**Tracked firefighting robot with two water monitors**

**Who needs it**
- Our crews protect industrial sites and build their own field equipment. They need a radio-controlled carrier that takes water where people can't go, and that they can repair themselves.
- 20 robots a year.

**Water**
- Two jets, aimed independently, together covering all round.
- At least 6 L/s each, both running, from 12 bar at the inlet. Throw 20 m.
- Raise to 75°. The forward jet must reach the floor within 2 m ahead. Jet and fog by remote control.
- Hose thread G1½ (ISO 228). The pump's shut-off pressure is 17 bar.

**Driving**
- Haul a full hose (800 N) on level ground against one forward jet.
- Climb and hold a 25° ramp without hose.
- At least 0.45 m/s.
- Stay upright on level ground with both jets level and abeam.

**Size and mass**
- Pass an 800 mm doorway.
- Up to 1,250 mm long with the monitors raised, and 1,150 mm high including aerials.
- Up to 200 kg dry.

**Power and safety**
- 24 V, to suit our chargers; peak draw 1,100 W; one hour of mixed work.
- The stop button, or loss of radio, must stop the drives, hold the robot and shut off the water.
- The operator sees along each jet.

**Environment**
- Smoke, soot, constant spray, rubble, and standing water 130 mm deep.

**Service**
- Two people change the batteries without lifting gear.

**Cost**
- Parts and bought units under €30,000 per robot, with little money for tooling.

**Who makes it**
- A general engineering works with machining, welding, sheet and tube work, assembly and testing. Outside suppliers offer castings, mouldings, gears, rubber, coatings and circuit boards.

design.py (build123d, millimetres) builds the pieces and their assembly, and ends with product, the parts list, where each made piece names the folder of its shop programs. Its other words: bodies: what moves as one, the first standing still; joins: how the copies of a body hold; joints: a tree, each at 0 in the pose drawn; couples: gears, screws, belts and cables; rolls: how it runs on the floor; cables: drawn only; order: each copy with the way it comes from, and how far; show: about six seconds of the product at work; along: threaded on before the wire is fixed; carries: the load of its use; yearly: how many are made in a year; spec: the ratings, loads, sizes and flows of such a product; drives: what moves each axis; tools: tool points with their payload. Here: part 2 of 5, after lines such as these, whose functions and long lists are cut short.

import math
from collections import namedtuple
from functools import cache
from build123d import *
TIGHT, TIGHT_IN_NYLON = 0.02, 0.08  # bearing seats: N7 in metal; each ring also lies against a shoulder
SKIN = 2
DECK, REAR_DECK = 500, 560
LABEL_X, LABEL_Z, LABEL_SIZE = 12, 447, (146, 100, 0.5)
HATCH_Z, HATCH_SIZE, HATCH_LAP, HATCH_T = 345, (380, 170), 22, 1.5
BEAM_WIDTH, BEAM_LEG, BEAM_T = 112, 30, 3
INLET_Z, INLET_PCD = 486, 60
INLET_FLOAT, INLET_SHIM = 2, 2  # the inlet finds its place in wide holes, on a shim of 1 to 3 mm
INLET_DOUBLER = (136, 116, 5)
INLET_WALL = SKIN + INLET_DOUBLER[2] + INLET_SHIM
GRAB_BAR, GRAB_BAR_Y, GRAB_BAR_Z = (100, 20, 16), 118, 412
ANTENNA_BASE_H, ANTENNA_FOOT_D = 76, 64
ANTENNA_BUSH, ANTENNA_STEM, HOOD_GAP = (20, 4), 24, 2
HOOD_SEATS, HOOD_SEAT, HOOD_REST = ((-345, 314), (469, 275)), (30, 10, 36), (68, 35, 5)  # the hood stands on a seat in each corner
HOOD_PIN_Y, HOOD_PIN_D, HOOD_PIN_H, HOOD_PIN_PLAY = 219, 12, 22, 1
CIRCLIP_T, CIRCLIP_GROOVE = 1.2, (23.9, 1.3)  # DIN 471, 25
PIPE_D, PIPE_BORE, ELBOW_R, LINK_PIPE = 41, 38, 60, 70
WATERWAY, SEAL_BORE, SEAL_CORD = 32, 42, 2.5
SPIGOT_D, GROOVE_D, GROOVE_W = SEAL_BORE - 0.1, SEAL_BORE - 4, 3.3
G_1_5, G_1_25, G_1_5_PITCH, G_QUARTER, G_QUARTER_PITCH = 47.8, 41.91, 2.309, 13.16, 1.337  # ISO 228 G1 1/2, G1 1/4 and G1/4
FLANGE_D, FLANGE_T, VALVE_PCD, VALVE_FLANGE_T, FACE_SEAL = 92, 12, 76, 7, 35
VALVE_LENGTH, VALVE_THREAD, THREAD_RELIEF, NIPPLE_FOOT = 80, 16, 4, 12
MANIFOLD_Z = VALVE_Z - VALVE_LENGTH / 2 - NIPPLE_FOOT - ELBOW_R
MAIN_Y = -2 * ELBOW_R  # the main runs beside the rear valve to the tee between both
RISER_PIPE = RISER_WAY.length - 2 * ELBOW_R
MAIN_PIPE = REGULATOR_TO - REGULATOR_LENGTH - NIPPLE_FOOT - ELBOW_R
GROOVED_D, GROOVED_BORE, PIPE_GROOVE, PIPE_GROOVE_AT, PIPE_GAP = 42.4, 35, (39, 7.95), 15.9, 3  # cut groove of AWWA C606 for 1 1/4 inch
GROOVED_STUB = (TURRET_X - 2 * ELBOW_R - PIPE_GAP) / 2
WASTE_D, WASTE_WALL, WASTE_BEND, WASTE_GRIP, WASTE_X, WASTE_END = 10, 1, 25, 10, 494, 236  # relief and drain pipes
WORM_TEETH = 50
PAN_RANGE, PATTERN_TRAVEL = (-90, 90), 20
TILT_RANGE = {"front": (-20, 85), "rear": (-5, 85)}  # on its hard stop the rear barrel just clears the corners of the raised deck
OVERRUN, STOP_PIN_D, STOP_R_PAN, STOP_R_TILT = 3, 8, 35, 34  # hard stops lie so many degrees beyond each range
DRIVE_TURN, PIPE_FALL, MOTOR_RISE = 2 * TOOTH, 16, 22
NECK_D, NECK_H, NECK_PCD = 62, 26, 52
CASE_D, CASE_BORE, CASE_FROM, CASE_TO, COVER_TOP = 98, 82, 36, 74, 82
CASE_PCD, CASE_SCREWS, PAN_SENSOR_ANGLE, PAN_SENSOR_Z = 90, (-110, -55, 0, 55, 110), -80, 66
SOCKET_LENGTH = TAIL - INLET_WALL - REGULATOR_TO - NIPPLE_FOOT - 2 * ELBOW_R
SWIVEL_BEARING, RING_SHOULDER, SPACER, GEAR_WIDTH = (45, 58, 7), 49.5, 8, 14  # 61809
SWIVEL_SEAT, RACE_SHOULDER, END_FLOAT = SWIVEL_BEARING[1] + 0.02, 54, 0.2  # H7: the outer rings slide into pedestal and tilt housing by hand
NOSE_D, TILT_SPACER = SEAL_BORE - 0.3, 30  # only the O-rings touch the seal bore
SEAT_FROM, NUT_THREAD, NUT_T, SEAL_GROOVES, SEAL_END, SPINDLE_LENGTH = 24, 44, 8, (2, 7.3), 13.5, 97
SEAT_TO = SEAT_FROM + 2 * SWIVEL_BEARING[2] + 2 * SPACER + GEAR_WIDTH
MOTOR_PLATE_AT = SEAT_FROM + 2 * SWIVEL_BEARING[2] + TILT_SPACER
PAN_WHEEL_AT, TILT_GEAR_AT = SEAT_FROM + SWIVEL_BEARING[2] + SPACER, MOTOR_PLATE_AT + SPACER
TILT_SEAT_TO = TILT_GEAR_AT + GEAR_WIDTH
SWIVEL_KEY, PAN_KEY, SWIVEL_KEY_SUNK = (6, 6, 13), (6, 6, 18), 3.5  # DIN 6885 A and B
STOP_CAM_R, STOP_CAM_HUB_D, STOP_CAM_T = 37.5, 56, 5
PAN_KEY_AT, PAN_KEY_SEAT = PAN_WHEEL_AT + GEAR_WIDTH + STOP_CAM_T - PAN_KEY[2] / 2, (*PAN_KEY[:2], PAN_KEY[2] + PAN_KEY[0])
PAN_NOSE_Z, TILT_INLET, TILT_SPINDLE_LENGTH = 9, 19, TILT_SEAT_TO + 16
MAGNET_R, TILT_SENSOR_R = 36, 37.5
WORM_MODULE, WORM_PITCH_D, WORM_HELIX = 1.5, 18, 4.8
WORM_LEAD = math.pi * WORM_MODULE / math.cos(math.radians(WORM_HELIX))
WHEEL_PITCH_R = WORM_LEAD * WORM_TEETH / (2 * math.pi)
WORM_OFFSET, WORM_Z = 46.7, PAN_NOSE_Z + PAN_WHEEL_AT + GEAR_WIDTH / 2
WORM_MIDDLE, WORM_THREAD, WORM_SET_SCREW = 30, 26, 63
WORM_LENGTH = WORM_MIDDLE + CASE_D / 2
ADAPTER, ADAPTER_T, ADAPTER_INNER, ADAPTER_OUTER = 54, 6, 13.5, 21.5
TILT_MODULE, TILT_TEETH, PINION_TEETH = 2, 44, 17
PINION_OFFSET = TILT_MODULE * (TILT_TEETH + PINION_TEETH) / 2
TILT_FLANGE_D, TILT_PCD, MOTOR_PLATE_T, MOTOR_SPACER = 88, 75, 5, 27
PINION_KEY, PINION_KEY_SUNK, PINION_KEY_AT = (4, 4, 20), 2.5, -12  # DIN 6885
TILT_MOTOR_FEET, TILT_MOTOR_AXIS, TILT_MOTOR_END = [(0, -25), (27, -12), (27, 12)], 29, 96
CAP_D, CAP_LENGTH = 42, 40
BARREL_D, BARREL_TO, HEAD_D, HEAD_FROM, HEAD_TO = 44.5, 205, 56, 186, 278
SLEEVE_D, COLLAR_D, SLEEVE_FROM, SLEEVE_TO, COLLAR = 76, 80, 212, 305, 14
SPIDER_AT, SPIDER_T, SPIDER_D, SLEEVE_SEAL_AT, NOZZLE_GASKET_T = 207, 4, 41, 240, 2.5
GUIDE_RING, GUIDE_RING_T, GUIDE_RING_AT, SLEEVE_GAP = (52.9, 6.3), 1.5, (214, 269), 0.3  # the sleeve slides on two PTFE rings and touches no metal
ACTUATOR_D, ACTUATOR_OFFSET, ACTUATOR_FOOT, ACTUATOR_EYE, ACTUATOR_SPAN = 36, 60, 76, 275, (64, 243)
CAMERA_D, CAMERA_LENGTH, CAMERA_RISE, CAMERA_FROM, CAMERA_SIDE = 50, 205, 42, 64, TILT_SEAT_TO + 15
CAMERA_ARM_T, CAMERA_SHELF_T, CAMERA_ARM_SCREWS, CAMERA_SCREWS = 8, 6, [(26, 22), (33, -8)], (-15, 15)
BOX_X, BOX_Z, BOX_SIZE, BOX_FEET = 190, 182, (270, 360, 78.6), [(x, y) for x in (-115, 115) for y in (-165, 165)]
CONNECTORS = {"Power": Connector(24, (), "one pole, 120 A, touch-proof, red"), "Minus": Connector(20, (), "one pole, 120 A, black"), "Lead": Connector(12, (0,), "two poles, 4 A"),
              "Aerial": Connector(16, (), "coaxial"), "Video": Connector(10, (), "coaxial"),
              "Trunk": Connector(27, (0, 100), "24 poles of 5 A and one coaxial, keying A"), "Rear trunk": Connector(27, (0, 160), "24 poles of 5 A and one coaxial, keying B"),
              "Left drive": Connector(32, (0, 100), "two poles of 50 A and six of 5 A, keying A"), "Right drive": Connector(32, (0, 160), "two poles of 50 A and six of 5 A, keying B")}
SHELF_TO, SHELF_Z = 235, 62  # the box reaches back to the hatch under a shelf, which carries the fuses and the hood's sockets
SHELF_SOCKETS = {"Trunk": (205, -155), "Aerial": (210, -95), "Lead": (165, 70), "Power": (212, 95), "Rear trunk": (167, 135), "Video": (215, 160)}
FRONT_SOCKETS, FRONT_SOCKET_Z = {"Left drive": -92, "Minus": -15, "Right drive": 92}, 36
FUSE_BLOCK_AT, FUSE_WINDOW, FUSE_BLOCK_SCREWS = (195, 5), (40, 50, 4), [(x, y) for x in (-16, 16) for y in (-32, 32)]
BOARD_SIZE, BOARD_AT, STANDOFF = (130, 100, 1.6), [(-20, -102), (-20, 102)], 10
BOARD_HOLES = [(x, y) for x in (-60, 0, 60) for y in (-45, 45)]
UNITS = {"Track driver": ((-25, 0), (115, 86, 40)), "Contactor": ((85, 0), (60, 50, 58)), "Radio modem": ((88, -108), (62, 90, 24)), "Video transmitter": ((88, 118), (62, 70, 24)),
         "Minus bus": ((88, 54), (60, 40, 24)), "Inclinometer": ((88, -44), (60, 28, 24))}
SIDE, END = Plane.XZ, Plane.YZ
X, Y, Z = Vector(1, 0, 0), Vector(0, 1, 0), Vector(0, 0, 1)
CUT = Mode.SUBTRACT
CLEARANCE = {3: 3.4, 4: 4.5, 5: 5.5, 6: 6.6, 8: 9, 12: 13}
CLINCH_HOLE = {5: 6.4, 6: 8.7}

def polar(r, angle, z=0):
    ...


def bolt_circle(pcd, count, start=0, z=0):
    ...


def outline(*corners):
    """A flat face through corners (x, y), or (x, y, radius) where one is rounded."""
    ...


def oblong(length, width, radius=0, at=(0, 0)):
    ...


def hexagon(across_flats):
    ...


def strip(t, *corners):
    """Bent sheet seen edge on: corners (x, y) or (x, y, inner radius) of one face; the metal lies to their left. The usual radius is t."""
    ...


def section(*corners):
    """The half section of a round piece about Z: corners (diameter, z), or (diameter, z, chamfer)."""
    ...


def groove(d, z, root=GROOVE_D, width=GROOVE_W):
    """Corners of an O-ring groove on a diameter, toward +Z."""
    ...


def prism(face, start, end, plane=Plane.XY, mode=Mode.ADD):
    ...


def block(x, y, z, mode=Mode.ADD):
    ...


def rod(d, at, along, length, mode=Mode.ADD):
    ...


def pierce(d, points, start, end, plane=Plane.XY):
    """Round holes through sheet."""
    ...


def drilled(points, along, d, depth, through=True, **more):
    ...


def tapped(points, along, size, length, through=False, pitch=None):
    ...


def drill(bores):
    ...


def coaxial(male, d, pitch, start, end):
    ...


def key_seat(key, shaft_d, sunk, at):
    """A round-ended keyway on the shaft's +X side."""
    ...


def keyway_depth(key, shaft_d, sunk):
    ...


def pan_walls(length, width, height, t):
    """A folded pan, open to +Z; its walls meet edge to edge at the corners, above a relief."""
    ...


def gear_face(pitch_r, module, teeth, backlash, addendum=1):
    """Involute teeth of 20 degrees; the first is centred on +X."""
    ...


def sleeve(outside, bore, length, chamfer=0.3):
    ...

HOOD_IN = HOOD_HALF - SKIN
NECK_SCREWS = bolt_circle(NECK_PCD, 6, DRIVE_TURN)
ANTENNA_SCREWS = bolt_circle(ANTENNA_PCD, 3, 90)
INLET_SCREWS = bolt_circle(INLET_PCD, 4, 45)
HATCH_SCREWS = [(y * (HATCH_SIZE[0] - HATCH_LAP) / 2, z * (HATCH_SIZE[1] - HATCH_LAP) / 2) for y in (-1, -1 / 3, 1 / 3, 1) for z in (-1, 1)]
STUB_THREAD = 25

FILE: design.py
def make_inlet_doubler():
    """Welded behind the rear wall and up against the deck, into which it leads the drag of the hose."""
    (width, high, t), top = INLET_DOUBLER, REAR_DECK - SKIN - INLET_Z
    with BuildPart() as doubler:
        prism(outline((-width / 2, top - high, 15), (width / 2, top - high, 15), (width / 2, top), (-width / 2, top)), -t, 0)
        with BuildSketch():  # the screws' holes open into the bore
            Circle(SEAL_BORE / 2 + INLET_FLOAT)
            for screw in INLET_SCREWS[:2]:
                SlotCenterPoint((0, 0), screw, 5 + 2 * INLET_FLOAT)
        extrude(amount=-t, mode=CUT)
    return doubler.part


def make_grab_bar():
    """Lines the hatch's upper edge. Two people lift the hood by these and by the handles in its front."""
    return pipe(*GRAB_BAR)


def make_rear_hatch():
    with BuildPart() as hatch:
        prism(oblong(*HATCH_SIZE, 8), 0, HATCH_T)
        pierce(CLEARANCE[5], HATCH_SCREWS, 0, HATCH_T)
    return hatch.part


def make_turret_beam():
    half = BEAM_WIDTH / 2
    with BuildPart() as beam:
        prism(strip(BEAM_T, (half, -BEAM_LEG), (half, 0), (-half, 0), (-half, -BEAM_LEG)), -HOOD_IN, HOOD_IN, SIDE)
        pierce(SEAL_BORE + 0.4, [(0, 0)], -BEAM_T, 0)
        pierce(CLEARANCE[5], NECK_SCREWS, -BEAM_T, 0)
    return beam.part


def make_hood_rest():
    """Welded into a corner of the hood, to side and end wall."""
    length, width, t = HOOD_REST
    with BuildPart() as rest:
        prism(oblong(length, width, at=(0, HOOD_IN - HOOD_PIN_Y - width / 2)), 0, t)
        pierce(HOOD_PIN_D + 2 * HOOD_PIN_PLAY, [(0, 0)], 0, t)
    return rest.part


def make_name_plate():
    with BuildPart() as plate:
        prism(oblong(*LABEL_SIZE[:2], 1), 0, LABEL_SIZE[2])
    return plate.part


ANTENNA_BASE_HOLES = tapped(ANTENNA_SCREWS, Z, 5, 14)
ANTENNA_BASE_THREADS = [coaxial(False, 16, 1.5, ANTENNA_BASE_H, ANTENNA_BASE_H - ANTENNA_STEM - 4)]


def make_antenna_base():
    top, tapped_to = ANTENNA_BASE_H, ANTENNA_BASE_THREADS[0]["to"][2]
    with BuildPart() as base:
        revolve(section((14.5, -ANTENNA_BUSH[1]), (ANTENNA_BUSH[0], -ANTENNA_BUSH[1]), (ANTENNA_BUSH[0], 0), (ANTENNA_FOOT_D, 0), (ANTENNA_FOOT_D, 5, 1), (56, 7), (42, top - 5), (35, top), (16, top), (16, tapped_to), (14.5, tapped_to)), Axis.Z)
        drill(ANTENNA_BASE_HOLES)
    return base.part


STUB_H, STUB_BORE, STUB_TAPPED, STUB_DRILLED = 16, 19, 9, 13.5  # the deck gland stands in it and makes up the height
CABLE_STUB_THREADS = [coaxial(True, STUB_THREAD, 1.5, -12, -3), coaxial(False, STUB_THREAD, 1.5, STUB_H, STUB_H - STUB_TAPPED)]


def make_cable_stub():
    relief, core, floor = STUB_THREAD - 2.2, STUB_THREAD - 1.5, STUB_H - STUB_DRILLED
    with BuildPart() as stub:
        revolve(section((STUB_BORE, -12, 1), (STUB_THREAD, -12, 1), (STUB_THREAD, -3), (relief, -3), (relief, 0), (30, 0), (30, STUB_H, 0.5),
                        (STUB_THREAD, STUB_H), (STUB_THREAD, STUB_H - STUB_TAPPED), (core, STUB_H - STUB_TAPPED), (core, floor), (STUB_BORE, floor)), Axis.Z)
    return stub.part


# ---------------------------------------------------------------- waterway under the deck

VALVE_SCREWS = bolt_circle(VALVE_PCD, 4, 45)
SPIGOT, SPIGOT_SEAL = 10, 4
DECK_SPIGOT = BEAM_T + SKIN + PAN_NOSE_Z - 1
DECK_FLANGE_SEAL = DECK_SPIGOT - 2.5 - GROOVE_W
COUNTERBORE = 5.5
DECK_FLANGE_HOLES = [*drilled([p - Z * FLANGE_T for p in NECK_SCREWS], Z, CLEARANCE[5], FLANGE_T), *tapped([p - Z * FLANGE_T for p in VALVE_SCREWS], Z, 6, FLANGE_T, True)]
DECK_FLANGE_WELLS = drilled([p - Z * FLANGE_T for p in NECK_SCREWS], Z, 9, COUNTERBORE, False, flat=True)


def make_deck_flange():
    with BuildPart() as flange:
        revolve(section((WATERWAY, -FLANGE_T), (FLANGE_D, -FLANGE_T, 0.5), (FLANGE_D, 0, 0.5),
                        (SPIGOT_D, 0), *groove(SPIGOT_D, DECK_FLANGE_SEAL), (SPIGOT_D, DECK_SPIGOT, 0.8), (WATERWAY, DECK_SPIGOT)), Axis.Z)
        drill(DECK_FLANGE_HOLES)
        drill(DECK_FLANGE_WELLS)
    return flange.part


RELIEF_D, FACE_SEAL_DEPTH, VALVE_FLANGE_FOOT = 38.5, 1.9, -VALVE_FLANGE_T - THREAD_RELIEF - VALVE_THREAD
VALVE_FLANGE_HOLES = drilled(VALVE_SCREWS, -Z, CLEARANCE[6], VALVE_FLANGE_T)
VALVE_FLANGE_THREADS = [coaxial(True, G_1_25, G_1_5_PITCH, VALVE_FLANGE_FOOT, VALVE_FLANGE_FOOT + VALVE_THREAD)]
VALVE_NIPPLE_THREADS = [coaxial(True, G_1_25, G_1_5_PITCH, VALVE_THREAD, 0)]
REGULATOR_NIPPLE_THREADS, REGULATOR_RELIEF_D = [coaxial(True, G_1_5, G_1_5_PITCH, VALVE_THREAD, 0)], 44.4


def make_valve_flange():
    """Screws into the valve's G1 1/4 port, and seals on the flat of the deck flange."""
    foot, under, recess = VALVE_FLANGE_FOOT, -VALVE_FLANGE_T, FACE_SEAL + 2 * SEAL_CORD
    with BuildPart() as flange:
        revolve(section((WATERWAY, foot), (G_1_25, foot, 1.6), (G_1_25, foot + VALVE_THREAD), (RELIEF_D, foot + VALVE_THREAD), (RELIEF_D, under), (FLANGE_D, under, 0.5), (FLANGE_D, 0, 0.5),
                        (recess, 0), (recess, -FACE_SEAL_DEPTH), (WATERWAY, -FACE_SEAL_DEPTH)), Axis.Z)
        drill(VALVE_FLANGE_HOLES)
    return flange.part


def nipple(d, relief, bore):
    with BuildPart() as piece:
        revolve(section((PIPE_BORE, -NIPPLE_FOOT), (PIPE_D, -NIPPLE_FOOT), (PIPE_D, -THREAD_RELIEF), (relief, -THREAD_RELIEF), (relief, 0), (d, 0), (d, VALVE_THREAD, 1.6),
                        (bore, VALVE_THREAD), (bore, -THREAD_RELIEF - 2)), Axis.Z)
    return piece.part


def make_valve_nipple():
    return nipple(G_1_25, RELIEF_D, WATERWAY)


def make_regulator_nipple():
    return nipple(G_1_5, REGULATOR_RELIEF_D, GROOVED_BORE)


def make_grooved_stub():
    """A coupling's keys lie in the grooves of two of these and carry the end thrust, 2.5 kN at 18 bar. Its play takes up what welding leaves between the valves."""
    root, width = PIPE_GROOVE
    with BuildPart() as stub:
        revolve(section((PIPE_BORE, 0), (PIPE_D, 0), (PIPE_D, 8), (GROOVED_D, 10), *groove(GROOVED_D, GROOVED_STUB - PIPE_GROOVE_AT - width, root, width), (GROOVED_D, GROOVED_STUB, 0.5),
                        (GROOVED_BORE, GROOVED_STUB), (GROOVED_BORE, 6)), Axis.Z)
    return stub.part


def pipe(length, outside=PIPE_D, bore=PIPE_BORE):
    with BuildPart() as tube:
        rod(outside, (0, 0, 0), Z, length)
        rod(bore, (0, 0, 0), Z, length, CUT)
    return tube.part


def make_link_pipe():
    return pipe(LINK_PIPE)


def make_riser_pipe():
    return pipe(RISER_PIPE)


DRAIN_AT, RELIEF_AT, GAUGE_AT, DRAIN_FALL, DRAIN_BOSS_D, DRAIN_BOSS_LENGTH = 25, 20, 60, 20, 18, 14
MAIN_PORTS = {"Drain valve": (polar(1, -DRAIN_FALL), DRAIN_AT), "Relief valve": (Y, RELIEF_AT), "Pressure transmitter": (Y, GAUGE_AT)}
MAIN_PIPE_HOLES = [b for out, at in MAIN_PORTS.values() for b in drilled([out * PIPE_D / 2 + Z * at], -out, DRAIN_BOSS_D, 6)]
DRAIN_BOSS_FROM = 17.5
DRAIN_BOSS_HOLES = tapped([(0, 0, DRAIN_BOSS_LENGTH)], -Z, G_QUARTER, DRAIN_BOSS_LENGTH, True, G_QUARTER_PITCH)


def make_main_pipe():
    with BuildPart() as main:
        add(pipe(MAIN_PIPE))
        drill(MAIN_PIPE_HOLES)
    return main.part


def make_drain_boss():
    with BuildPart() as boss:
        rod(DRAIN_BOSS_D, (0, 0, 0), Z, DRAIN_BOSS_LENGTH)
        drill(DRAIN_BOSS_HOLES)
    return boss.part


INLET_FLANGE_D, INLET_FLANGE_T, SOCKET_D, SOCKET_BODY, STRAINER_T = 70, 6, 50, 46, 1
STRAINER_SEAT = -SPIGOT - STRAINER_T - 0.2
INLET_SOCKET_HOLES = tapped(INLET_SCREWS, -Z, 5, 10, True)
INLET_HOLES = drilled([p + Z * INLET_FLANGE_T for p in INLET_SCREWS], -Z, CLEARANCE[5], INLET_FLANGE_T)
INLET_LENGTH = 33
INLET_THREADS = [coaxial(True, G_1_5, G_1_5_PITCH, INLET_LENGTH, INLET_FLANGE_T + 6)]


def make_inlet_socket():
    end, seat = -SOCKET_LENGTH, STRAINER_SEAT
    with BuildPart() as socket:
        revolve(section((PIPE_BORE, end), (PIPE_D, end), (PIPE_D, -SOCKET_BODY - 8), (SOCKET_D, -SOCKET_BODY), (SOCKET_D, -10),
                        (INLET_FLANGE_D, -10, 0.5), (INLET_FLANGE_D, 0, 0.5), (SEAL_BORE, 0, 1), (SEAL_BORE, seat), (PIPE_BORE, seat)), Axis.Z)
        drill(INLET_SOCKET_HOLES)
    return socket.part


def make_inlet_shim():
    with BuildPart() as shim:
        rod(INLET_FLANGE_D, (0, 0, 0), Z, INLET_SHIM)
        pierce(SEAL_BORE + 2 * INLET_FLOAT, [(0, 0)], 0, INLET_SHIM)
        pierce(CLEARANCE[5], INLET_SCREWS, 0, INLET_SHIM)
    return shim.part


INLET_SEAL = -INLET_WALL - SPIGOT_SEAL - GROOVE_W


def make_inlet():
    """The hose coupling screws on its G1 1/2 thread."""
    foot, face = -INLET_WALL - SPIGOT, INLET_FLANGE_T
    with BuildPart() as inlet:
        revolve(section((WATERWAY, foot), (SPIGOT_D, foot, 0.8), *groove(SPIGOT_D, INLET_SEAL), (SPIGOT_D, 0), (INLET_FLANGE_D, 0, 0.5), (INLET_FLANGE_D, face, 0.5), (44, face), (44, face + 6),
                        (G_1_5, face + 6), (G_1_5, INLET_LENGTH, 1.6), (PIPE_BORE, INLET_LENGTH), (WATERWAY, face + 6)), Axis.Z)
        drill(INLET_HOLES)
    return inlet.part


# Relief and drain are piped into the open gap between tub and rear wall, and fall to the ground. Each pipe starts in its valve's cutting-ring fitting.
RELIEF_LENGTH, DRAIN_LENGTH = 44, 24
RELIEF_OUTLET_AT, RELIEF_OUTLET_REACH, RELIEF_Y = 28, 24, -170
DRAIN_WAY = Vector(0, math.cos(math.radians(DRAIN_FALL)), -math.sin(math.radians(DRAIN_FALL)))
RELIEF_MOUTH = Vector(ELBOW_R + RELIEF_AT, MAIN_Y - RELIEF_OUTLET_REACH, MANIFOLD_Z + DRAIN_BOSS_FROM + DRAIN_BOSS_LENGTH + RELIEF_OUTLET_AT)
DRAIN_MOUTH = Vector(ELBOW_R + DRAIN_AT, MAIN_Y, MANIFOLD_Z) + DRAIN_WAY * (DRAIN_BOSS_FROM + DRAIN_BOSS_LENGTH + DRAIN_LENGTH)
DRAIN_KNEE = DRAIN_MOUTH + DRAIN_WAY * (WASTE_GRIP / 2 + WASTE_BEND)
RELIEF_RUN = [RELIEF_MOUTH + Y * WASTE_GRIP, Vector(RELIEF_MOUTH.X, RELIEF_Y, RELIEF_MOUTH.Z), Vector(WASTE_X, RELIEF_Y, RELIEF_MOUTH.Z), Vector(WASTE_X, RELIEF_Y, WASTE_END)]
DRAIN_RUN = [DRAIN_MOUTH - DRAIN_WAY * WASTE_GRIP, DRAIN_KNEE, Vector(WASTE_X, DRAIN_KNEE.Y, DRAIN_KNEE.Z), Vector(WASTE_X, DRAIN_KNEE.Y, WASTE_END)]


def waste_pipe(run):
    with BuildPart() as tube:
        with BuildLine() as path:
            FilletPolyline(*run, radius=WASTE_BEND)
        with BuildSketch(Plane(run[0], z_dir=run[1] - run[0])):
            Circle(WASTE_D / 2)
            Circle(WASTE_D / 2 - WASTE_WALL, mode=CUT)
        sweep(path=path.line)
    return tube.part


def make_relief_pipe():
    return waste_pipe(RELIEF_RUN)


def make_drain_pipe():
    return waste_pipe(DRAIN_RUN)


# ---------------------------------------------------------------- swivels

def swivel_bore(nose, mouth):
    """Bearing seat, room for the nut and lead-in of the seal bore, toward -Z."""
    d, shoulder = SWIVEL_SEAT, nose + SEAT_FROM - END_FLOAT
    return [(d, mouth, 0.5), (d, shoulder), (RACE_SHOULDER, shoulder), (RACE_SHOULDER, nose + SEAL_END), (SEAL_BORE, nose + SEAL_END, 1)]


SPINDLE_THREADS = [coaxial(True, NUT_THREAD, 1, SEAL_END + 1, SEAT_FROM - 2)]
SWIVEL_NUT_THREADS = [coaxial(False, NUT_THREAD, 1, 0, NUT_T)]
SWIVEL_NUT_HOLES = [b for a in (0, 90, 180, 270) for b in drilled([polar(26, a, NUT_T / 2)], -polar(1, a), 3, 2, False)]


def spindle(seat_to, key, key_at, length):
    d, relief = SWIVEL_BEARING[0], NUT_THREAD - 1.6
    with BuildPart() as shaft:
        revolve(section((WATERWAY, 0), (NOSE_D, 0, 0.6), *groove(NOSE_D, SEAL_GROOVES[0]), *groove(NOSE_D, SEAL_GROOVES[1]), (NOSE_D, SEAL_END + 1), (NUT_THREAD, SEAL_END + 2),
                        (NUT_THREAD, SEAT_FROM - 2), (relief, SEAT_FROM - 2), (relief, SEAT_FROM + 0.5), (d, SEAT_FROM + 0.5, 0.5), (d, seat_to), (RING_SHOULDER, seat_to), (RING_SHOULDER, length - 12),
                        (PIPE_D, length - 7), (PIPE_D, length), (PIPE_BORE, length), (WATERWAY, length - 18)), Axis.Z)
        key_seat(key, d, SWIVEL_KEY_SUNK, key_at)
    return shaft.part


def make_pan_spindle():
    return spindle(SEAT_TO, PAN_KEY_SEAT, PAN_KEY_AT, SPINDLE_LENGTH)


def make_tilt_spindle():
    return spindle(TILT_SEAT_TO, SWIVEL_KEY, TILT_GEAR_AT + GEAR_WIDTH / 2, TILT_SPINDLE_LENGTH)


def make_swivel_spacer():
    return sleeve(RING_SHOULDER, SWIVEL_BEARING[0] + 0.1, SPACER)


def make_tilt_spacer():
    return sleeve(RING_SHOULDER, SWIVEL_BEARING[0] + 0.1, TILT_SPACER)


def make_race_spacer():
    """Between the outer rings: it pushes the leading one home, so the balls carry no fitting force."""
    return sleeve(SWIVEL_BEARING[1] - 0.2, RACE_SHOULDER, TILT_SPACER - 0.1)


def make_cam_spacer():
    return pipe(SPACER - STOP_CAM_T, RING_SHOULDER, SWIVEL_BEARING[0] + 0.1)


def make_swivel_nut():
    with BuildPart() as nut:
        revolve(section((NUT_THREAD, 0), (52, 0, 0.5), (52, NUT_T - 1.5), (RING_SHOULDER - 0.5, NUT_T), (NUT_THREAD, NUT_T)), Axis.Z)
        drill(SWIVEL_NUT_HOLES)
    return nut.part


# ---------------------------------------------------------------- pan drive

CASE_SCREW_AT = [polar(CASE_PCD / 2, a) for a in CASE_SCREWS]
PAN_BEARING_AT = (PAN_NOSE_Z + SEAT_FROM, PAN_NOSE_Z + SEAT_TO - SWIVEL_BEARING[2])
CASE_FLOOR = PAN_BEARING_AT[0] + SWIVEL_BEARING[2]
PEDESTAL_HOLES = [*tapped(bolt_circle(NECK_PCD, 6), Z, 5, 10), *drilled([p + Z * CASE_FROM for p in CASE_SCREW_AT], -Z, CLEARANCE[4], CASE_FROM - NECK_H),
                  *drilled([polar(NECK_D / 2, 30, PAN_NOSE_Z + SEAL_END + 1.5)], -polar(1, 30), 2, 4.5),  # weep hole behind the seals
                  *drilled([polar(CASE_BORE / 2 - 5, 85, CASE_FLOOR)], -Z, 3, CASE_FLOOR - NECK_H)]  # drains the gear case


def make_pedestal():
    top, pilot = CASE_FLOOR, CASE_BORE - 0.06
    with BuildPart() as pedestal:
        revolve(section((SEAL_BORE, 0, 0.8), (NECK_D, 0, 0.3), (NECK_D, NECK_H), (CASE_D, NECK_H, 0.5), (CASE_D, CASE_FROM, 0.3), (pilot, CASE_FROM), (pilot, top, 0.5), *swivel_bore(PAN_NOSE_Z, top)), Axis.Z)
        drill(PEDESTAL_HOLES)
    return pedestal.part


WORM_BEARINGS = ((10, 26, 8), (15, 28, 7))  # 6000, 6902
WORM_HOUSE = 19
WORM_FRAME = Plane((-WORM_OFFSET, WORM_MIDDLE, WORM_Z), x_dir=X, z_dir=-Y)
corners_of = lambda half: [(x, y) for x in (-half, half) for y in (-half, half)]
GEAR_CASE_HOLES = [*tapped([p + Z * CASE_TO for p in CASE_SCREW_AT], -Z, 4, 10), *tapped([p + Z * CASE_FROM for p in CASE_SCREW_AT], Z, 4, 12),
                   *tapped([WORM_FRAME.from_local_coords((x, y, WORM_LENGTH)) for x, y in corners_of(ADAPTER_INNER)], Y, 4, 9),
                   *tapped([WORM_FRAME.from_local_coords((-WORM_HOUSE, 0, WORM_SET_SCREW))], X, 8, 8, True),
                   *tapped([polar(CASE_D / 2, PAN_SENSOR_ANGLE, PAN_SENSOR_Z)], -polar(1, PAN_SENSOR_ANGLE), 8, 10, True, 1)]


def gear_case_face():
    r, back, far = CASE_D / 2, -WORM_OFFSET - WORM_HOUSE, WORM_MIDDLE + 5
    touch = math.degrees(math.atan2(far, back) - math.acos(r / math.hypot(back, far)))
    return outline((0, -r), tuple(polar(r, touch))[:2], (back, far, 5), (back, -r, 2)) + Face(Wire.make_circle(r))


def make_gear_case():
    with BuildPart() as case:
        prism(gear_case_face(), CASE_FROM, CASE_TO)
        pierce(CASE_BORE, [(0, 0)], CASE_FROM, CASE_TO)
        pierce(WORM_BEARINGS[0][1], [(0, 0)], 0, WORM_LENGTH, WORM_FRAME)
        pierce(WORM_BEARINGS[0][1] - 6, [(0, 0)], -1, 0, WORM_FRAME)
        pierce(WORM_BEARINGS[1][1], [(0, 0)], WORM_LENGTH - WORM_BEARINGS[1][2] - 1, WORM_LENGTH, WORM_FRAME)
        drill(GEAR_CASE_HOLES)
    return case.part


PAN_STOP_AT, PAN_STOP_LENGTH = polar(STOP_R_PAN, 180 - DRIVE_TURN, COVER_TOP), 20
CASE_COVER_HOLES = [*drilled([p + Z * COVER_TOP for p in CASE_SCREW_AT], -Z, CLEARANCE[4], COVER_TOP - CASE_TO), *drilled([PAN_STOP_AT], -Z, STOP_PIN_D - TIGHT, COVER_TOP - PAN_BEARING_AT[1], reamed=True)]


def make_case_cover():
    """Holds the locating bearing; the lower one floats. With the worm out, the spindle lifts off with cover, seals, bearings and wheel, and the pedestal stays on the deck."""
    d, foot, pilot = SWIVEL_BEARING[1] - TIGHT, PAN_BEARING_AT[1], CASE_BORE - 0.06
    seat = foot + SWIVEL_BEARING[2]
    with BuildPart() as cover:
        revolve(section((d, foot, 0.5), (61, foot), (61, foot + 1), (pilot, foot + 1, 0.5), (pilot, CASE_TO), (CASE_D, CASE_TO, 0.3), (CASE_D, COVER_TOP, 1),
                        (RING_SHOULDER + 1, COVER_TOP, 0.3), (RING_SHOULDER + 1, seat + 1), (RACE_SHOULDER, seat + 1), (RACE_SHOULDER, seat), (d, seat)), Axis.Z)
        drill(CASE_COVER_HOLES)
    return cover.part


GEAR_BORE, GEAR_KEYWAY, BACKLASH = SWIVEL_BEARING[0] + 0.1, keyway_depth(SWIVEL_KEY, SWIVEL_BEARING[0], SWIVEL_KEY_SUNK), 0.15
GEAR_SEAT, WHEEL_HUB_D = [(GEAR_BORE, GEAR_WIDTH, 0.5), (GEAR_BORE, 0, 0.5)], 54


def gear_bore():
    revolve(section((0, 0), (GEAR_BORE + 1, 0), (GEAR_BORE, 0.5), (GEAR_BORE, GEAR_WIDTH - 0.5), (GEAR_BORE + 1, GEAR_WIDTH), (0, GEAR_WIDTH)), Axis.Z, mode=CUT)
    block((0, GEAR_KEYWAY), (-SWIVEL_KEY[0] / 2, SWIVEL_KEY[0] / 2), (0, GEAR_WIDTH), CUT)


def make_worm_wheel():
    face, twist = gear_face(WHEEL_PITCH_R, WORM_MODULE, WORM_TEETH, BACKLASH, 1.4), math.degrees((GEAR_WIDTH - 2) * math.tan(math.radians(WORM_HELIX)) / WHEEL_PITCH_R)
    with BuildPart() as wheel:
        add(Solid.extrude_linear_with_rotation(Pos(0, 0, 1) * Rot(0, 0, -twist / 2) * face, (0, 0, 1), Z * (GEAR_WIDTH - 2), twist))
        with Locations((0, 0, GEAR_WIDTH / 2)):
            Torus(WORM_OFFSET, WORM_OFFSET - WHEEL_PITCH_R - WORM_MODULE, mode=CUT)
        rod(WHEEL_HUB_D, (0, 0, 0), Z, GEAR_WIDTH)
        gear_bore()
    return wheel.part


def make_stop_cam():
    """Its flanks meet the cover's pin beyond either end of the pan. The home sensor sees its rim on one side of the travel only."""
    half, pin = 180 - PAN_RANGE[1] - OVERRUN, math.degrees(math.asin(STOP_PIN_D / 2 / STOP_R_PAN))
    with BuildPart() as cam:
        with BuildSketch():
            with BuildLine():
                rim = CenterArc((0, 0), STOP_CAM_R, pin - half, 2 * (half - pin))
                Polyline(rim @ 1, (0, 0), rim @ 0)
            make_face()
            Circle(STOP_CAM_HUB_D / 2)
        extrude(amount=STOP_CAM_T)
        pierce(GEAR_BORE + 0.2, [(0, 0)], 0, STOP_CAM_T)
        prism(oblong(10, PAN_KEY[0] + 0.1, 0.3, (GEAR_KEYWAY - 5, 0)), 0, STOP_CAM_T, mode=CUT)
    return cam.part


WORM_TIP_D, WORM_ROOT_D = WORM_PITCH_D + 2 * WORM_MODULE, WORM_PITCH_D - 2.5 * WORM_MODULE
WORM_GROOVE = WORM_LEAD / 2 - 2.5 * WORM_MODULE * math.tan(math.radians(20)) + 0.1
WORM_HOLES = [*drilled([(0, 0, WORM_LENGTH)], -Z, 8, 22, False), *tapped([(-9.5, 0, WORM_SET_SCREW)], X, 5, 7, True)]


def worm_blank():
    (far, _, far_width), (near, _, near_width) = WORM_BEARINGS
    start, end, neck, collar = WORM_MIDDLE - WORM_THREAD / 2, WORM_MIDDLE + WORM_THREAD / 2, 13.5, WORM_LENGTH - near_width
    return section((0, 0), (far, 0, 0.5), (far, far_width), (neck, far_width), (neck, start), (WORM_TIP_D, start), (WORM_TIP_D, end), (neck, end), (neck, end + 10),
                   (19, end + 10, 0.5), (19, collar), (near, collar), (near, WORM_LENGTH, 0.5), (0, WORM_LENGTH))

def make_worm():
    root, top = WORM_ROOT_D / 2, WORM_TIP_D / 2 + 0.3
    mouth = WORM_GROOVE / 2 + (top - root) * math.tan(math.radians(20))
    gap = Face(Wire.make_polygon([(root, 0, -WORM_GROOVE / 2), (top, 0, -mouth), (top, 0, mouth), (root, 0, WORM_GROOVE / 2)]))
    turn = Solid.sweep(gap, Wire([Edge.make_helix(WORM_LEAD, WORM_LEAD, root)]), is_frenet=True)
    with BuildPart() as worm:
        revolve(worm_blank(), Axis.Z)
        for k in range(-4, 4):
            add(Pos(0, 0, WORM_MIDDLE + k * WORM_LEAD) * turn, mode=CUT, clean=False)
        drill(WORM_HOLES)
    return worm.part


MOTOR_ADAPTER_HOLES = [*drilled([(x, y, ADAPTER_T) for x, y in corners_of(ADAPTER_INNER)], -Z, CLEARANCE[4], ADAPTER_T, countersink=9.2),
                       *tapped([(x, y, ADAPTER_T) for x, y in corners_of(ADAPTER_OUTER)], -Z, 4, ADAPTER_T, True)]


def make_motor_adapter():
    with BuildPart() as adapter:
        prism(oblong(ADAPTER, ADAPTER, 6), 0, ADAPTER_T)
        pierce(24.2, [(0, 0)], 0, ADAPTER_T)
        drill(MOTOR_ADAPTER_HOLES)
    return adapter.part


# ---------------------------------------------------------------- tilt drive

TILT_SCREWS = bolt_circle(TILT_PCD, 4, PIPE_FALL - MOTOR_RISE + 45)
TILT_SENSOR_ANGLE = PIPE_FALL - MOTOR_RISE + 180
TILT_STOP_ANGLE, TILT_STOP_LENGTH = TILT_SENSOR_ANGLE + 90, 12
TILT_STOP_AT = polar(STOP_R_TILT, TILT_STOP_ANGLE)
TILT_SENSOR_AT, TILT_FLANGE_T = polar(TILT_SENSOR_R, TILT_SENSOR_ANGLE), 5
TILT_HOUSING_HOLES = [*drilled([p + Z * MOTOR_PLATE_AT for p in TILT_SCREWS], -Z, CLEARANCE[5], TILT_FLANGE_T), *drilled([TILT_SENSOR_AT + Z * MOTOR_PLATE_AT], -Z, 8.5, TILT_FLANGE_T),
                      *drilled([polar(30, 250, SEAL_END + 1.5)], -polar(1, 250), 2, 3.5)]
MOTOR_PLATE_HOLES = [*tapped([*TILT_SCREWS, *[(PINION_OFFSET + x, y, 0) for x, y in TILT_MOTOR_FEET]], Z, 5, MOTOR_PLATE_T, True), *tapped([TILT_SENSOR_AT], Z, 8, MOTOR_PLATE_T, True, 1),
                     *drilled([TILT_STOP_AT], Z, STOP_PIN_D - TIGHT, MOTOR_PLATE_T, reamed=True)]


def make_tilt_housing():
    flange = MOTOR_PLATE_AT - TILT_FLANGE_T
    with BuildPart() as housing:
        revolve(section((PIPE_BORE, -TILT_INLET), (PIPE_D, -TILT_INLET), (PIPE_D, -11), (50, -5), (50, 8), (60, 10), (60, SEAT_FROM - 4), (64, SEAT_FROM - 2), (64, flange), (TILT_FLANGE_D, flange, 0.5), (TILT_FLANGE_D, MOTOR_PLATE_AT, 0.5),
                        *swivel_bore(0, MOTOR_PLATE_AT), (SEAL_BORE, -1), (PIPE_BORE, -1)), Axis.Z)
        drill(TILT_HOUSING_HOLES)
    return housing.part


def make_motor_plate():
    """Carries the tilt motor and keeps the bearings in their housing."""
    r, end = TILT_FLANGE_D / 2, PINION_OFFSET + TILT_MOTOR_FEET[1][0] + 7
    with BuildPart() as plate:
        rod(TILT_FLANGE_D, (0, 0, 0), Z, MOTOR_PLATE_T)
        prism(outline((10, 2 - r), (PINION_OFFSET + 6, -34, 10), (end, -17, 7), (end, 20, 7), (PINION_OFFSET, 25, 20), (10, r - 2)), 0, MOTOR_PLATE_T)
        pierce(RACE_SHOULDER, [(0, 0)], 0, MOTOR_PLATE_T)
        pierce(24, [(PINION_OFFSET + 5, 0)], 0, MOTOR_PLATE_T)
        drill(MOTOR_PLATE_HOLES)
    return plate.part


def make_motor_spacer():
    return sleeve(10, CLEARANCE[5], MOTOR_SPACER)


TILT_GEARS = {"front": "Tilt gear", "rear": "Rear tilt gear"}
TILT_MAGNET = {name: polar(MAGNET_R, MOTOR_RISE + TILT_SENSOR_ANGLE - 90 + low) for name, (low, _) in TILT_RANGE.items()}  # the only one: home is the lower end
TILT_GEAR_HOLES = {name: [*drilled([at], Z, 6.1, 3, False), *tapped([(x, y, GEAR_WIDTH) for x, y in CAMERA_ARM_SCREWS], -Z, 5, GEAR_WIDTH, True)] for name, at in TILT_MAGNET.items()}
STOP_GROOVE_W, STOP_GROOVE_DEPTH = STOP_PIN_D + 1, 5
STOP_GROOVE = {name: [polar(STOP_R_TILT, MOTOR_RISE + TILT_STOP_ANGLE - 90 + tilt) for tilt in (low - OVERRUN + 1, (low + high) / 2, high + OVERRUN - 1)] for name, (low, high) in TILT_RANGE.items()}


def tilt_gear(name):
    """The motor plate's pin runs in its groove, whose ends are the hard stops."""
    with BuildPart() as gear:
        prism(gear_face(TILT_MODULE * TILT_TEETH / 2, TILT_MODULE, TILT_TEETH, BACKLASH), 0, GEAR_WIDTH)
        gear_bore()
        with BuildSketch():
            SlotArc(Edge.make_three_point_arc(*STOP_GROOVE[name]), STOP_GROOVE_W)
        extrude(amount=STOP_GROOVE_DEPTH, dir=Z, mode=CUT)
        drill(TILT_GEAR_HOLES[name])
    return gear.part


def make_tilt_gear():
    return tilt_gear("front")


def make_rear_tilt_gear():
    return tilt_gear("rear")


PINION_HUB_D, PINION_BORE = 24, 12
PINION_AT, PINION_LENGTH, PINION_SCREW = TILT_GEAR_AT - 1, GEAR_WIDTH + 10.5, GEAR_WIDTH + 5.3
PINION_KEYWAY = keyway_depth(PINION_KEY, PINION_BORE, PINION_KEY_SUNK)
TILT_PINION_HOLES = tapped([(-PINION_HUB_D / 2, 0, PINION_SCREW)], X, 5, 7, True)


def make_tilt_pinion():
    with BuildPart() as pinion:
        prism(gear_face(TILT_MODULE * PINION_TEETH / 2, TILT_MODULE, PINION_TEETH, BACKLASH), 0, GEAR_WIDTH)
        rod(PINION_HUB_D, (0, 0, 0), Z, PINION_LENGTH)
        pierce(PINION_BORE, [(0, 0)], 0, PINION_LENGTH)
        block((0, PINION_KEYWAY), (-PINION_KEY[0] / 2, PINION_KEY[0] / 2), (0, PINION_LENGTH), CUT)
        drill(TILT_PINION_HOLES)
    return pinion.part


CAP_BORE, CAP_DEPTH = 38.3, 33


def make_encoder_cap():
    with BuildPart() as cap:
        revolve(section((CAP_BORE, 0, 0.5), (CAP_D, 0), (CAP_D, CAP_LENGTH - 8), (CAP_D - 2, CAP_LENGTH - 4), (CAP_D - 7, CAP_LENGTH - 1.3), (CAP_D - 14, CAP_LENGTH), (0, CAP_LENGTH), (0, CAP_DEPTH), (CAP_BORE, CAP_DEPTH)), Axis.Z)
    return cap.part


# ---------------------------------------------------------------- barrel and nozzle

BARREL_THREADS = [coaxial(True, G_1_5, G_1_5_PITCH, BARREL_TO, HEAD_FROM + 1)]
NOZZLE_HEAD_THREADS = [coaxial(False, G_1_5, G_1_5_PITCH, HEAD_FROM, SPIDER_AT - 4)]


def make_barrel():
    with BuildPart() as barrel:
        revolve(section((PIPE_BORE, ELBOW_R), (PIPE_D, ELBOW_R), (PIPE_D, ELBOW_R + 4), (BARREL_D, ELBOW_R + 8), (BARREL_D, HEAD_FROM + 1), (G_1_5, HEAD_FROM + 1), (G_1_5, BARREL_TO, 1.6), (PIPE_BORE, BARREL_TO)), Axis.Z)
    return barrel.part


def make_nozzle_head():
    relief, seat, d = SPIDER_AT - 4, SPIDER_AT + SPIDER_T, HEAD_D - 2 * SLEEVE_GAP
    rear, front = (groove(d, z, *GUIDE_RING) for z in GUIDE_RING_AT)
    with BuildPart() as head:
        revolve(section((G_1_5, HEAD_FROM), (d, HEAD_FROM, 1), *rear, *groove(d, SLEEVE_SEAL_AT, HEAD_D - 4), *front, (d, HEAD_TO, 0.5), (34, HEAD_TO), (28, HEAD_TO - 4), (28, HEAD_TO - 10), (PIPE_BORE, HEAD_TO - 34),
                        (PIPE_BORE, seat), (SPIDER_D + 0.3, seat), (SPIDER_D + 0.3, SPIDER_AT), (G_1_5 + 0.6, SPIDER_AT), (G_1_5 + 0.6, relief), (G_1_5, relief)), Axis.Z)
    return head.part


SLEEVE_FLAT, EYE_HALF = SLEEVE_D / 2 - 1, 4
PATTERN_SLEEVE_HOLES = tapped([(SLEEVE_D / 2, 0, ACTUATOR_EYE)], -X, 5, 11, True)
PATTERN_SLEEVE_WELLS = drilled([(SLEEVE_D / 2, 0, ACTUATOR_EYE)], -X, 12, SLEEVE_D / 2 - SLEEVE_FLAT, False, flat=True)


def make_pattern_sleeve():
    """Forward it gathers the water to a jet; drawn back it lets the cone open to fog."""
    collar = SLEEVE_TO - COLLAR
    with BuildPart() as shaper:
        revolve(section((HEAD_D, SLEEVE_FROM, 1), (SLEEVE_D, SLEEVE_FROM, 1), (SLEEVE_D, collar), (COLLAR_D, collar, 0.5), (COLLAR_D, SLEEVE_TO, 1), (HEAD_D + 12, SLEEVE_TO), (HEAD_D, SLEEVE_TO - 5)), Axis.Z)
        drill(PATTERN_SLEEVE_HOLES)
        drill(PATTERN_SLEEVE_WELLS)
    return shaper.part


def make_spider():
    with BuildPart() as spider:
        rod(SPIDER_D, (0, 0, 0), Z, SPIDER_T)
        for k in range(3):
            corners = [polar(7.6, -36), *[polar(SPIDER_D / 2 - 2.3, a) for a in (-50, -17, 17, 50)], polar(7.6, 36)]
            prism(Rot(0, 0, 120 * k) * outline(*[(p.X, p.Y, 2) for p in corners]), 0, SPIDER_T, mode=CUT)
        pierce(6.2, [(0, 0)], 0, SPIDER_T)
    return spider.part


BAFFLE_FROM = SPIDER_AT - 9
BAFFLE_THREADS = [coaxial(True, 6, 1, BAFFLE_FROM, SPIDER_AT + 1)]


def make_baffle():
    """Leaves a ring gap of 2.4 mm, the area of a 16 mm tip: 7.1 L/s at 7 bar."""
    seat = SPIDER_AT + SPIDER_T
    with BuildPart() as baffle:
        revolve(section((0, BAFFLE_FROM), (6, BAFFLE_FROM, 0.7), (6, seat), (13, seat), (13, HEAD_TO - 8), (22, HEAD_TO - 4), (34, HEAD_TO + 4), (34, HEAD_TO + 7, 1), (0, HEAD_TO + 7)), Axis.Z)
    return baffle.part


def make_nozzle_gasket():
    with BuildPart() as gasket:
        rod(G_1_5 - 0.3, (0, 0, 0), Z, NOZZLE_GASKET_T)
        pierce(PIPE_BORE, [(0, 0)], 0, NOZZLE_GASKET_T)
    return gasket.part


ACTUATOR_FOOT_HALF, POST_D = 14, 12
POST_LENGTH = ACTUATOR_OFFSET - ACTUATOR_FOOT_HALF - BARREL_D / 2
ACTUATOR_POST_HOLES = tapped([(0, 0, POST_LENGTH)], -Z, 6, 14)


def make_actuator_post():
    with BuildPart() as post:
        rod(POST_D, (0, 0, 0), Z, POST_LENGTH)
        drill(ACTUATOR_POST_HOLES)
    return post.part


def make_eye_spacer():
    return sleeve(10, CLEARANCE[5], ACTUATOR_OFFSET - EYE_HALF - SLEEVE_FLAT)


# ---------------------------------------------------------------- camera

CAMERA_BORE, CAMERA_CAP_D, CAMERA_FOOT, CAMERA_SPIGOT, CAMERA_TUBE_TO = CAMERA_D - 4, CAMERA_D + 5, 17, 16, CAMERA_LENGTH - 6
CAMERA_LOCK_Z, CAMERA_SEAL_AT, CAMERA_TAIL = CAMERA_FOOT + 4, CAMERA_FOOT + 10, -9
CAMERA_MOUTH, CAMERA_MOUTH_DEPTH, CAMERA_RAMP = 47.6, 6.2, 2.4  # wider than the O-ring as far as the screw holes reach, then a ramp of 18 degrees
CAMERA_ARM_HOLES = drilled([(x, y, CAMERA_ARM_T) for x, y in CAMERA_ARM_SCREWS], -Z, CLEARANCE[5], CAMERA_ARM_T)
CAMERA_SHELF_HOLES = drilled([(x, 0, 0) for x in CAMERA_SCREWS], -Z, CLEARANCE[4], CAMERA_SHELF_T)


def make_camera_arm():
    top, left, right = CAMERA_FROM - CAMERA_SHELF_T, CAMERA_RISE - 20, CAMERA_RISE + 20
    with BuildPart() as arm:
        prism(outline((26, -15, 3), (41, -15, 4), (44, 36, 20), (right, top - 12, 10), (right, top), (left, top), (left - 4, 30), (left - 4, 15), (26, -2)), 0, CAMERA_ARM_T)
        pierce(RING_SHOULDER + 2.5, [(0, 0)], 0, CAMERA_ARM_T)
        drill(CAMERA_ARM_HOLES)
    return arm.part


def make_camera_shelf():
    with BuildPart() as shelf:
        rod(CAMERA_CAP_D, (0, 0, 0), -Z, CAMERA_SHELF_T)
        pierce(12, [(0, 0)], -CAMERA_SHELF_T, 0)
        drill(CAMERA_SHELF_HOLES)
    return shelf.part


CAMERA_BASE_HOLES = [*tapped([(x, 0, 0) for x in CAMERA_SCREWS], Z, 4, 12), *tapped([(0, 0, CAMERA_FOOT + CAMERA_SPIGOT)], -Z, 12, CAMERA_FOOT + CAMERA_SPIGOT, True, 1.5),
                     *[b for side in (-1, 1) for b in tapped([(0, side * (CAMERA_MOUTH - 0.2) / 2, CAMERA_LOCK_Z)], Y * -side, 3, 9)]]
CAMERA_TUBE_HOLES = [b for side in (-1, 1) for b in drilled([(0, side * CAMERA_D / 2, CAMERA_LOCK_Z - CAMERA_FOOT)], Y * -side, CLEARANCE[3], 3)]


def make_camera_base():
    top, shoulder = CAMERA_FOOT + CAMERA_SPIGOT, CAMERA_FOOT + CAMERA_MOUTH_DEPTH
    with BuildPart() as base:
        revolve(section((0, 0), (CAMERA_CAP_D, 0, 2), (CAMERA_CAP_D, CAMERA_FOOT, 0.5), (CAMERA_MOUTH - 0.2, CAMERA_FOOT), (CAMERA_MOUTH - 0.2, shoulder), (CAMERA_BORE - 0.2, shoulder),
                        *groove(CAMERA_BORE - 0.2, CAMERA_SEAL_AT, CAMERA_BORE - 4), (CAMERA_BORE - 0.2, top, 1), (0, top)), Axis.Z)
        drill(CAMERA_BASE_HOLES)
    return base.part


def make_camera_tube():
    with BuildPart() as tube:
        add(pipe(CAMERA_TUBE_TO - CAMERA_FOOT, CAMERA_D, CAMERA_BORE))
        revolve(section((0, 0), (CAMERA_MOUTH, 0), (CAMERA_MOUTH, CAMERA_MOUTH_DEPTH), (CAMERA_BORE, CAMERA_MOUTH_DEPTH + CAMERA_RAMP), (0, CAMERA_MOUTH_DEPTH + CAMERA_RAMP)), Axis.Z, mode=CUT)
        drill(CAMERA_TUBE_HOLES)
    return tube.part


WINDOW = (44, 3)


def make_camera_bezel():
    rim, seat = CAMERA_LENGTH - CAMERA_TUBE_TO, WINDOW[1] + 0.5
    with BuildPart() as bezel:
        revolve(section((CAMERA_D + 0.2, -7, 0.5), (CAMERA_CAP_D - 1, -7), (CAMERA_CAP_D - 1, rim, 2), (34, rim, 1), (34, seat), (WINDOW[0] + 2, seat), (WINDOW[0] + 2, 0), (CAMERA_D + 0.2, 0)), Axis.Z)
    return bezel.part


# ---------------------------------------------------------------- electronics box

def unit_feet(name):
    length, width, _ = UNITS[name][1]
    return [(x * (length / 2 - 7), y * (width / 2 - 7)) for x, y in (((-1, -1), (1, 1), (-1, 1), (1, -1)) if name == "Track driver" else ((-1, -1), (1, 1)))]


STANDOFF_AT = [(bx + x, by + y) for bx, by in BOARD_AT for x, y in BOARD_HOLES]
GASKET_T, GASKET_SQUEEZED, LID_T = 5, 3.4, 1.5


def socket_hole(kind):
    return CONNECTORS[kind].thread + 0.5


def make_electronics_box():
    """Floor, front and back in one; the shelf and the two sides are welded on all round."""
    half, high = BOX_SIZE[0] / 2, BOX_SIZE[2]
    with BuildPart() as box:
        prism(strip(SKIN, (-half, high), (-half, 0), (SHELF_TO, 0), (SHELF_TO, SHELF_Z - SKIN)), SKIN - BOX_SIZE[1] / 2, BOX_SIZE[1] / 2 - SKIN, SIDE)
        pierce(CLEARANCE[5], BOX_FEET, 0, SKIN)
        pierce(4.2, STANDOFF_AT, 0, SKIN)
        pierce(CLEARANCE[4], [(UNITS[name][0][0] + x, UNITS[name][0][1] + y) for name in UNITS for x, y in unit_feet(name)], 0, SKIN)
        for kind, y in FRONT_SOCKETS.items():
            pierce(socket_hole(kind), [(y, FRONT_SOCKET_Z)], -half, SKIN - half, END)
    return box.part


def make_socket_shelf():
    half, under = BOX_SIZE[0] / 2, SHELF_Z - SKIN
    with BuildPart() as shelf:
        prism(strip(SKIN, (SHELF_TO, SHELF_Z), (half, SHELF_Z), (half, BOX_SIZE[2])), SKIN - BOX_SIZE[1] / 2, BOX_SIZE[1] / 2 - SKIN, SIDE)
        for kind, at in SHELF_SOCKETS.items():
            pierce(socket_hole(kind), [at], under, SHELF_Z)
        prism(oblong(*FUSE_WINDOW, FUSE_BLOCK_AT), under, SHELF_Z, mode=CUT)
        pierce(CLEARANCE[4], [Vector(p) + FUSE_BLOCK_AT for p in FUSE_BLOCK_SCREWS], under, SHELF_Z)
    return shelf.part


def make_box_side():
    half, high = BOX_SIZE[0] / 2, BOX_SIZE[2]
    with BuildPart() as side:
        prism(outline((-half, 0, 2 * SKIN), (SHELF_TO, 0, 2 * SKIN), (SHELF_TO, SHELF_Z), (half, SHELF_Z, SKIN), (half, high), (-half, high)), 0, SKIN)
    return side.part


def make_box_lid():
    with BuildPart() as lid:
        pan_walls(BOX_SIZE[0] + 10, BOX_SIZE[1] + 10, 14, LID_T)
        pierce(CLEARANCE[5], BOX_FEET, 0, LID_T)
    return lid.part


def make_lid_gasket():
    with BuildPart() as gasket:
        prism(oblong(BOX_SIZE[0] + 4, BOX_SIZE[1] + 4, 2), 0, GASKET_T)
        prism(oblong(BOX_SIZE[0] - 19, BOX_SIZE[1] - 19, 2), 0, GASKET_T, mode=CUT)
    return gasket.part


def make_axis_board():
    with BuildPart() as board:
        prism(oblong(*BOARD_SIZE[:2]), 0, BOARD_SIZE[2])
        pierce(3.2, BOARD_HOLES, 0, BOARD_SIZE[2])
    return board.part


# ---------------------------------------------------------------- standard parts

HEX_KEY = {3: 2.5, 4: 3, 5: 4, 6: 5, 8: 6, 10: 8, 12: 10}
SPANNER = {6: 10, 8: 13, 16: 24}


def shank(d, length):
    return [(0, -length), (d, -length, min(0.12 * d, 0.6)), (d, 0)]


def cap_screw(d, length):
    head = {3: 5.5, 4: 7, 5: 8.5, 6: 10, 8: 13, 10: 16, 12: 18}[d]
    with BuildPart() as screw:
        revolve(section(*shank(d, length), (head, 0), (head, d, 0.1 * d), (0, d)), Axis.Z)
        prism(hexagon(HEX_KEY[d]), 0.45 * d, d, mode=CUT)
    return screw.part


def button_screw(d, length):
    head, high, key = {3: (5.7, 1.65, 2), 4: (7.6, 2.2, 2.5), 5: (9.5, 2.75, 3), 6: (10.5, 3.3, 4)}[d]
    with BuildPart() as screw:
        revolve(section(*shank(d, length), (head, 0), (head, 0.15 * high), (0.8 * head, 0.62 * high), (0.48 * head, high), (0, high)), Axis.Z)
        prism(hexagon(key), 0.4 * high, high, mode=CUT)
    return screw.part


def countersunk_screw(d, length):
    with BuildPart() as screw:
        revolve(section(*shank(d, length)[:2], (d, -0.62 * d), (2.24 * d, 0), (0, 0)), Axis.Z)
        prism(hexagon(0.62 * d), -0.44 * d, 0, mode=CUT)
    return screw.part


def set_screw(d, length):
    with BuildPart() as screw:
        revolve(section(*shank(d, length), (0, 0)), Axis.Z)
        prism(hexagon(d / 2), -0.39 * length, 0, mode=CUT)
    return screw.part


def hex_bolt(d, length):
    with BuildPart() as bolt:
        revolve(section(*shank(d, length), (0, 0)), Axis.Z)
        prism(hexagon(SPANNER[d]), 0, 0.66 * d)
    return bolt.part


def tapping_screw(d, length):
    with BuildPart() as screw:
        revolve(section((0, -length), (1, -length), (d, 0.8 * d - length), (d, 0), (1.9 * d, 0), (1.9 * d, 0.48 * d), (1.27 * d, 0.83 * d), (0, 0.83 * d)), Axis.Z)
    return screw.part


def nut(d, high, collar=0):
    with BuildPart() as piece:
        prism(hexagon(SPANNER[d]), 0, high)
        if collar:
            rod(0.94 * SPANNER[d], (0, 0, high), Z, collar)
        pierce(d, [(0, 0)], 0, high + collar)
    return piece.part


def washer(bore, outside, t):
    return pipe(t, outside, bore)


def clinch_nut(d, body, high):
    with BuildPart() as piece:
        revolve(section((d, -0.9), (CLINCH_HOLE[d], -0.9), (CLINCH_HOLE[d], 0), (body, 0), (body, high), (d, high)), Axis.Z)
    return piece.part


def ring_split(size):
    return 50 if size == SWIVEL_BEARING else size[0] + 0.32 * (size[1] - size[0])


def inner_ring(size):
    return turned((size[0], 0, 0.4), (ring_split(size), 0), (ring_split(size), size[2]), (size[0], size[2], 0.4))


def outer_ring(size):
    return turned((ring_split(size) + 0.1, 0), (size[1], 0, 0.4), (size[1], size[2], 0.4), (ring_split(size) + 0.1, size[2]))


def o_ring(bore):
    with BuildPart() as ring:
        Torus((bore + SEAL_CORD) / 2, SEAL_CORD / 2)
    return ring.part


def parallel_key(key, round_ends=True):
    with BuildPart() as piece:
        prism(oblong(key[0], key[2], key[0] / 2 * round_ends), 0, key[1], END)
    return piece.part


def turned(*corners):
    with BuildPart() as piece:
        revolve(section(*corners), Axis.Z)
    return piece.part


GLAND_H, GLAND_INSERT = 24, (21, 9, 22)
LINE, LINE_HOLES = 6.5, corners_of(3.8)  # the four leads of a turret


def make_deck_gland():
    d, start, end = GLAND_INSERT
    with BuildPart() as gland:
        prism(hexagon(27), 0, 4)
        revolve(section((0, -8), (STUB_THREAD, -8), (STUB_THREAD, 6), (28, 6), (28, 15), (22, GLAND_H), (0, GLAND_H)), Axis.Z)
        pierce(STUB_BORE, [(0, 0)], -8, GLAND_H)
        pierce(d, [(0, 0)], start, end)
    return gland.part


def make_gland_insert():
    """The cap nut squeezes it on each lead: it seals them and takes their pull."""
    d, start, end = GLAND_INSERT
    with BuildPart() as insert:
        rod(d, (0, 0, start), Z, end - start)
        pierce(LINE, LINE_HOLES, start, end)
    return insert.part


def make_circlip():
    with BuildPart() as clip:
        rod(28.5, (0.7, 0, 0), Z, CIRCLIP_T)
        prism(oblong(5, 10, 1.5, (-13.7, 0)), 0, CIRCLIP_T)
        pierce(CIRCLIP_GROOVE[0], [(0, 0)], 0, CIRCLIP_T)
        pierce(2, [(-14.2, -3), (-14.2, 3)], 0, CIRCLIP_T)
        block((-17, 0), (-1, 1), (0, CIRCLIP_T), CUT)
    return clip.part


def dowel(length):
    return turned((0, 0), (STOP_PIN_D, 0, 0.8), (STOP_PIN_D, length, 0.8), (0, length))


COUPLING_D, COUPLING_WIDTH, COUPLING_BOLT, COUPLING_LUG, COUPLING_GASKET = 64, 47, 42, 9, (54, 25)


def make_coupling_half():
    """The two halves close pad on pad. It is fitted with the pipes drawn apart, so that its keys bear at once."""
    end, key, (pocket, wide) = COUPLING_WIDTH / 2, PIPE_GAP / 2 + PIPE_GROOVE_AT, COUPLING_GASKET
    inside = [(PIPE_GROOVE[0] + 0.4, end), (PIPE_GROOVE[0] + 0.4, key), (GROOVED_D + 1, key), (GROOVED_D + 1, wide / 2), (pocket, wide / 2)]
    with BuildPart() as half:
        revolve(section((0, -end), (50, -end), (COUPLING_D, -wide / 2 - 2), (COUPLING_D, wide / 2 + 2), (50, end), (0, end)), Axis.Z, 180)
        prism(oblong(2 * COUPLING_BOLT + 20, 24, 10), -COUPLING_LUG, 0, SIDE)
        revolve(section((0, end), *inside, *[(d, -z) for d, z in inside[::-1]], (0, -end)), Axis.Z, mode=CUT)
        pierce(CLEARANCE[8], [(-COUPLING_BOLT, 0), (COUPLING_BOLT, 0)], -COUPLING_LUG, 0, SIDE)
    return half.part


def make_coupling_gasket():
    """Its lips are stretched over the two pipe ends, and the water presses them on."""
    d, bore, half = COUPLING_GASKET[0], GROOVED_D - 2, COUPLING_GASKET[1] / 2
    return turned((bore, -half), (d, -half), (d, half), (bore, half), (bore, 4), (d - 6, 4), (d - 6, -4), (bore, -4))


def make_elbow():
    with BuildPart() as elbow:
        with BuildSketch():
            Circle(PIPE_D / 2)
            Circle(PIPE_BORE / 2, mode=CUT)
        revolve(axis=Axis((ELBOW_R, 0, 0), Y), revolution_arc=90)
    return elbow.part
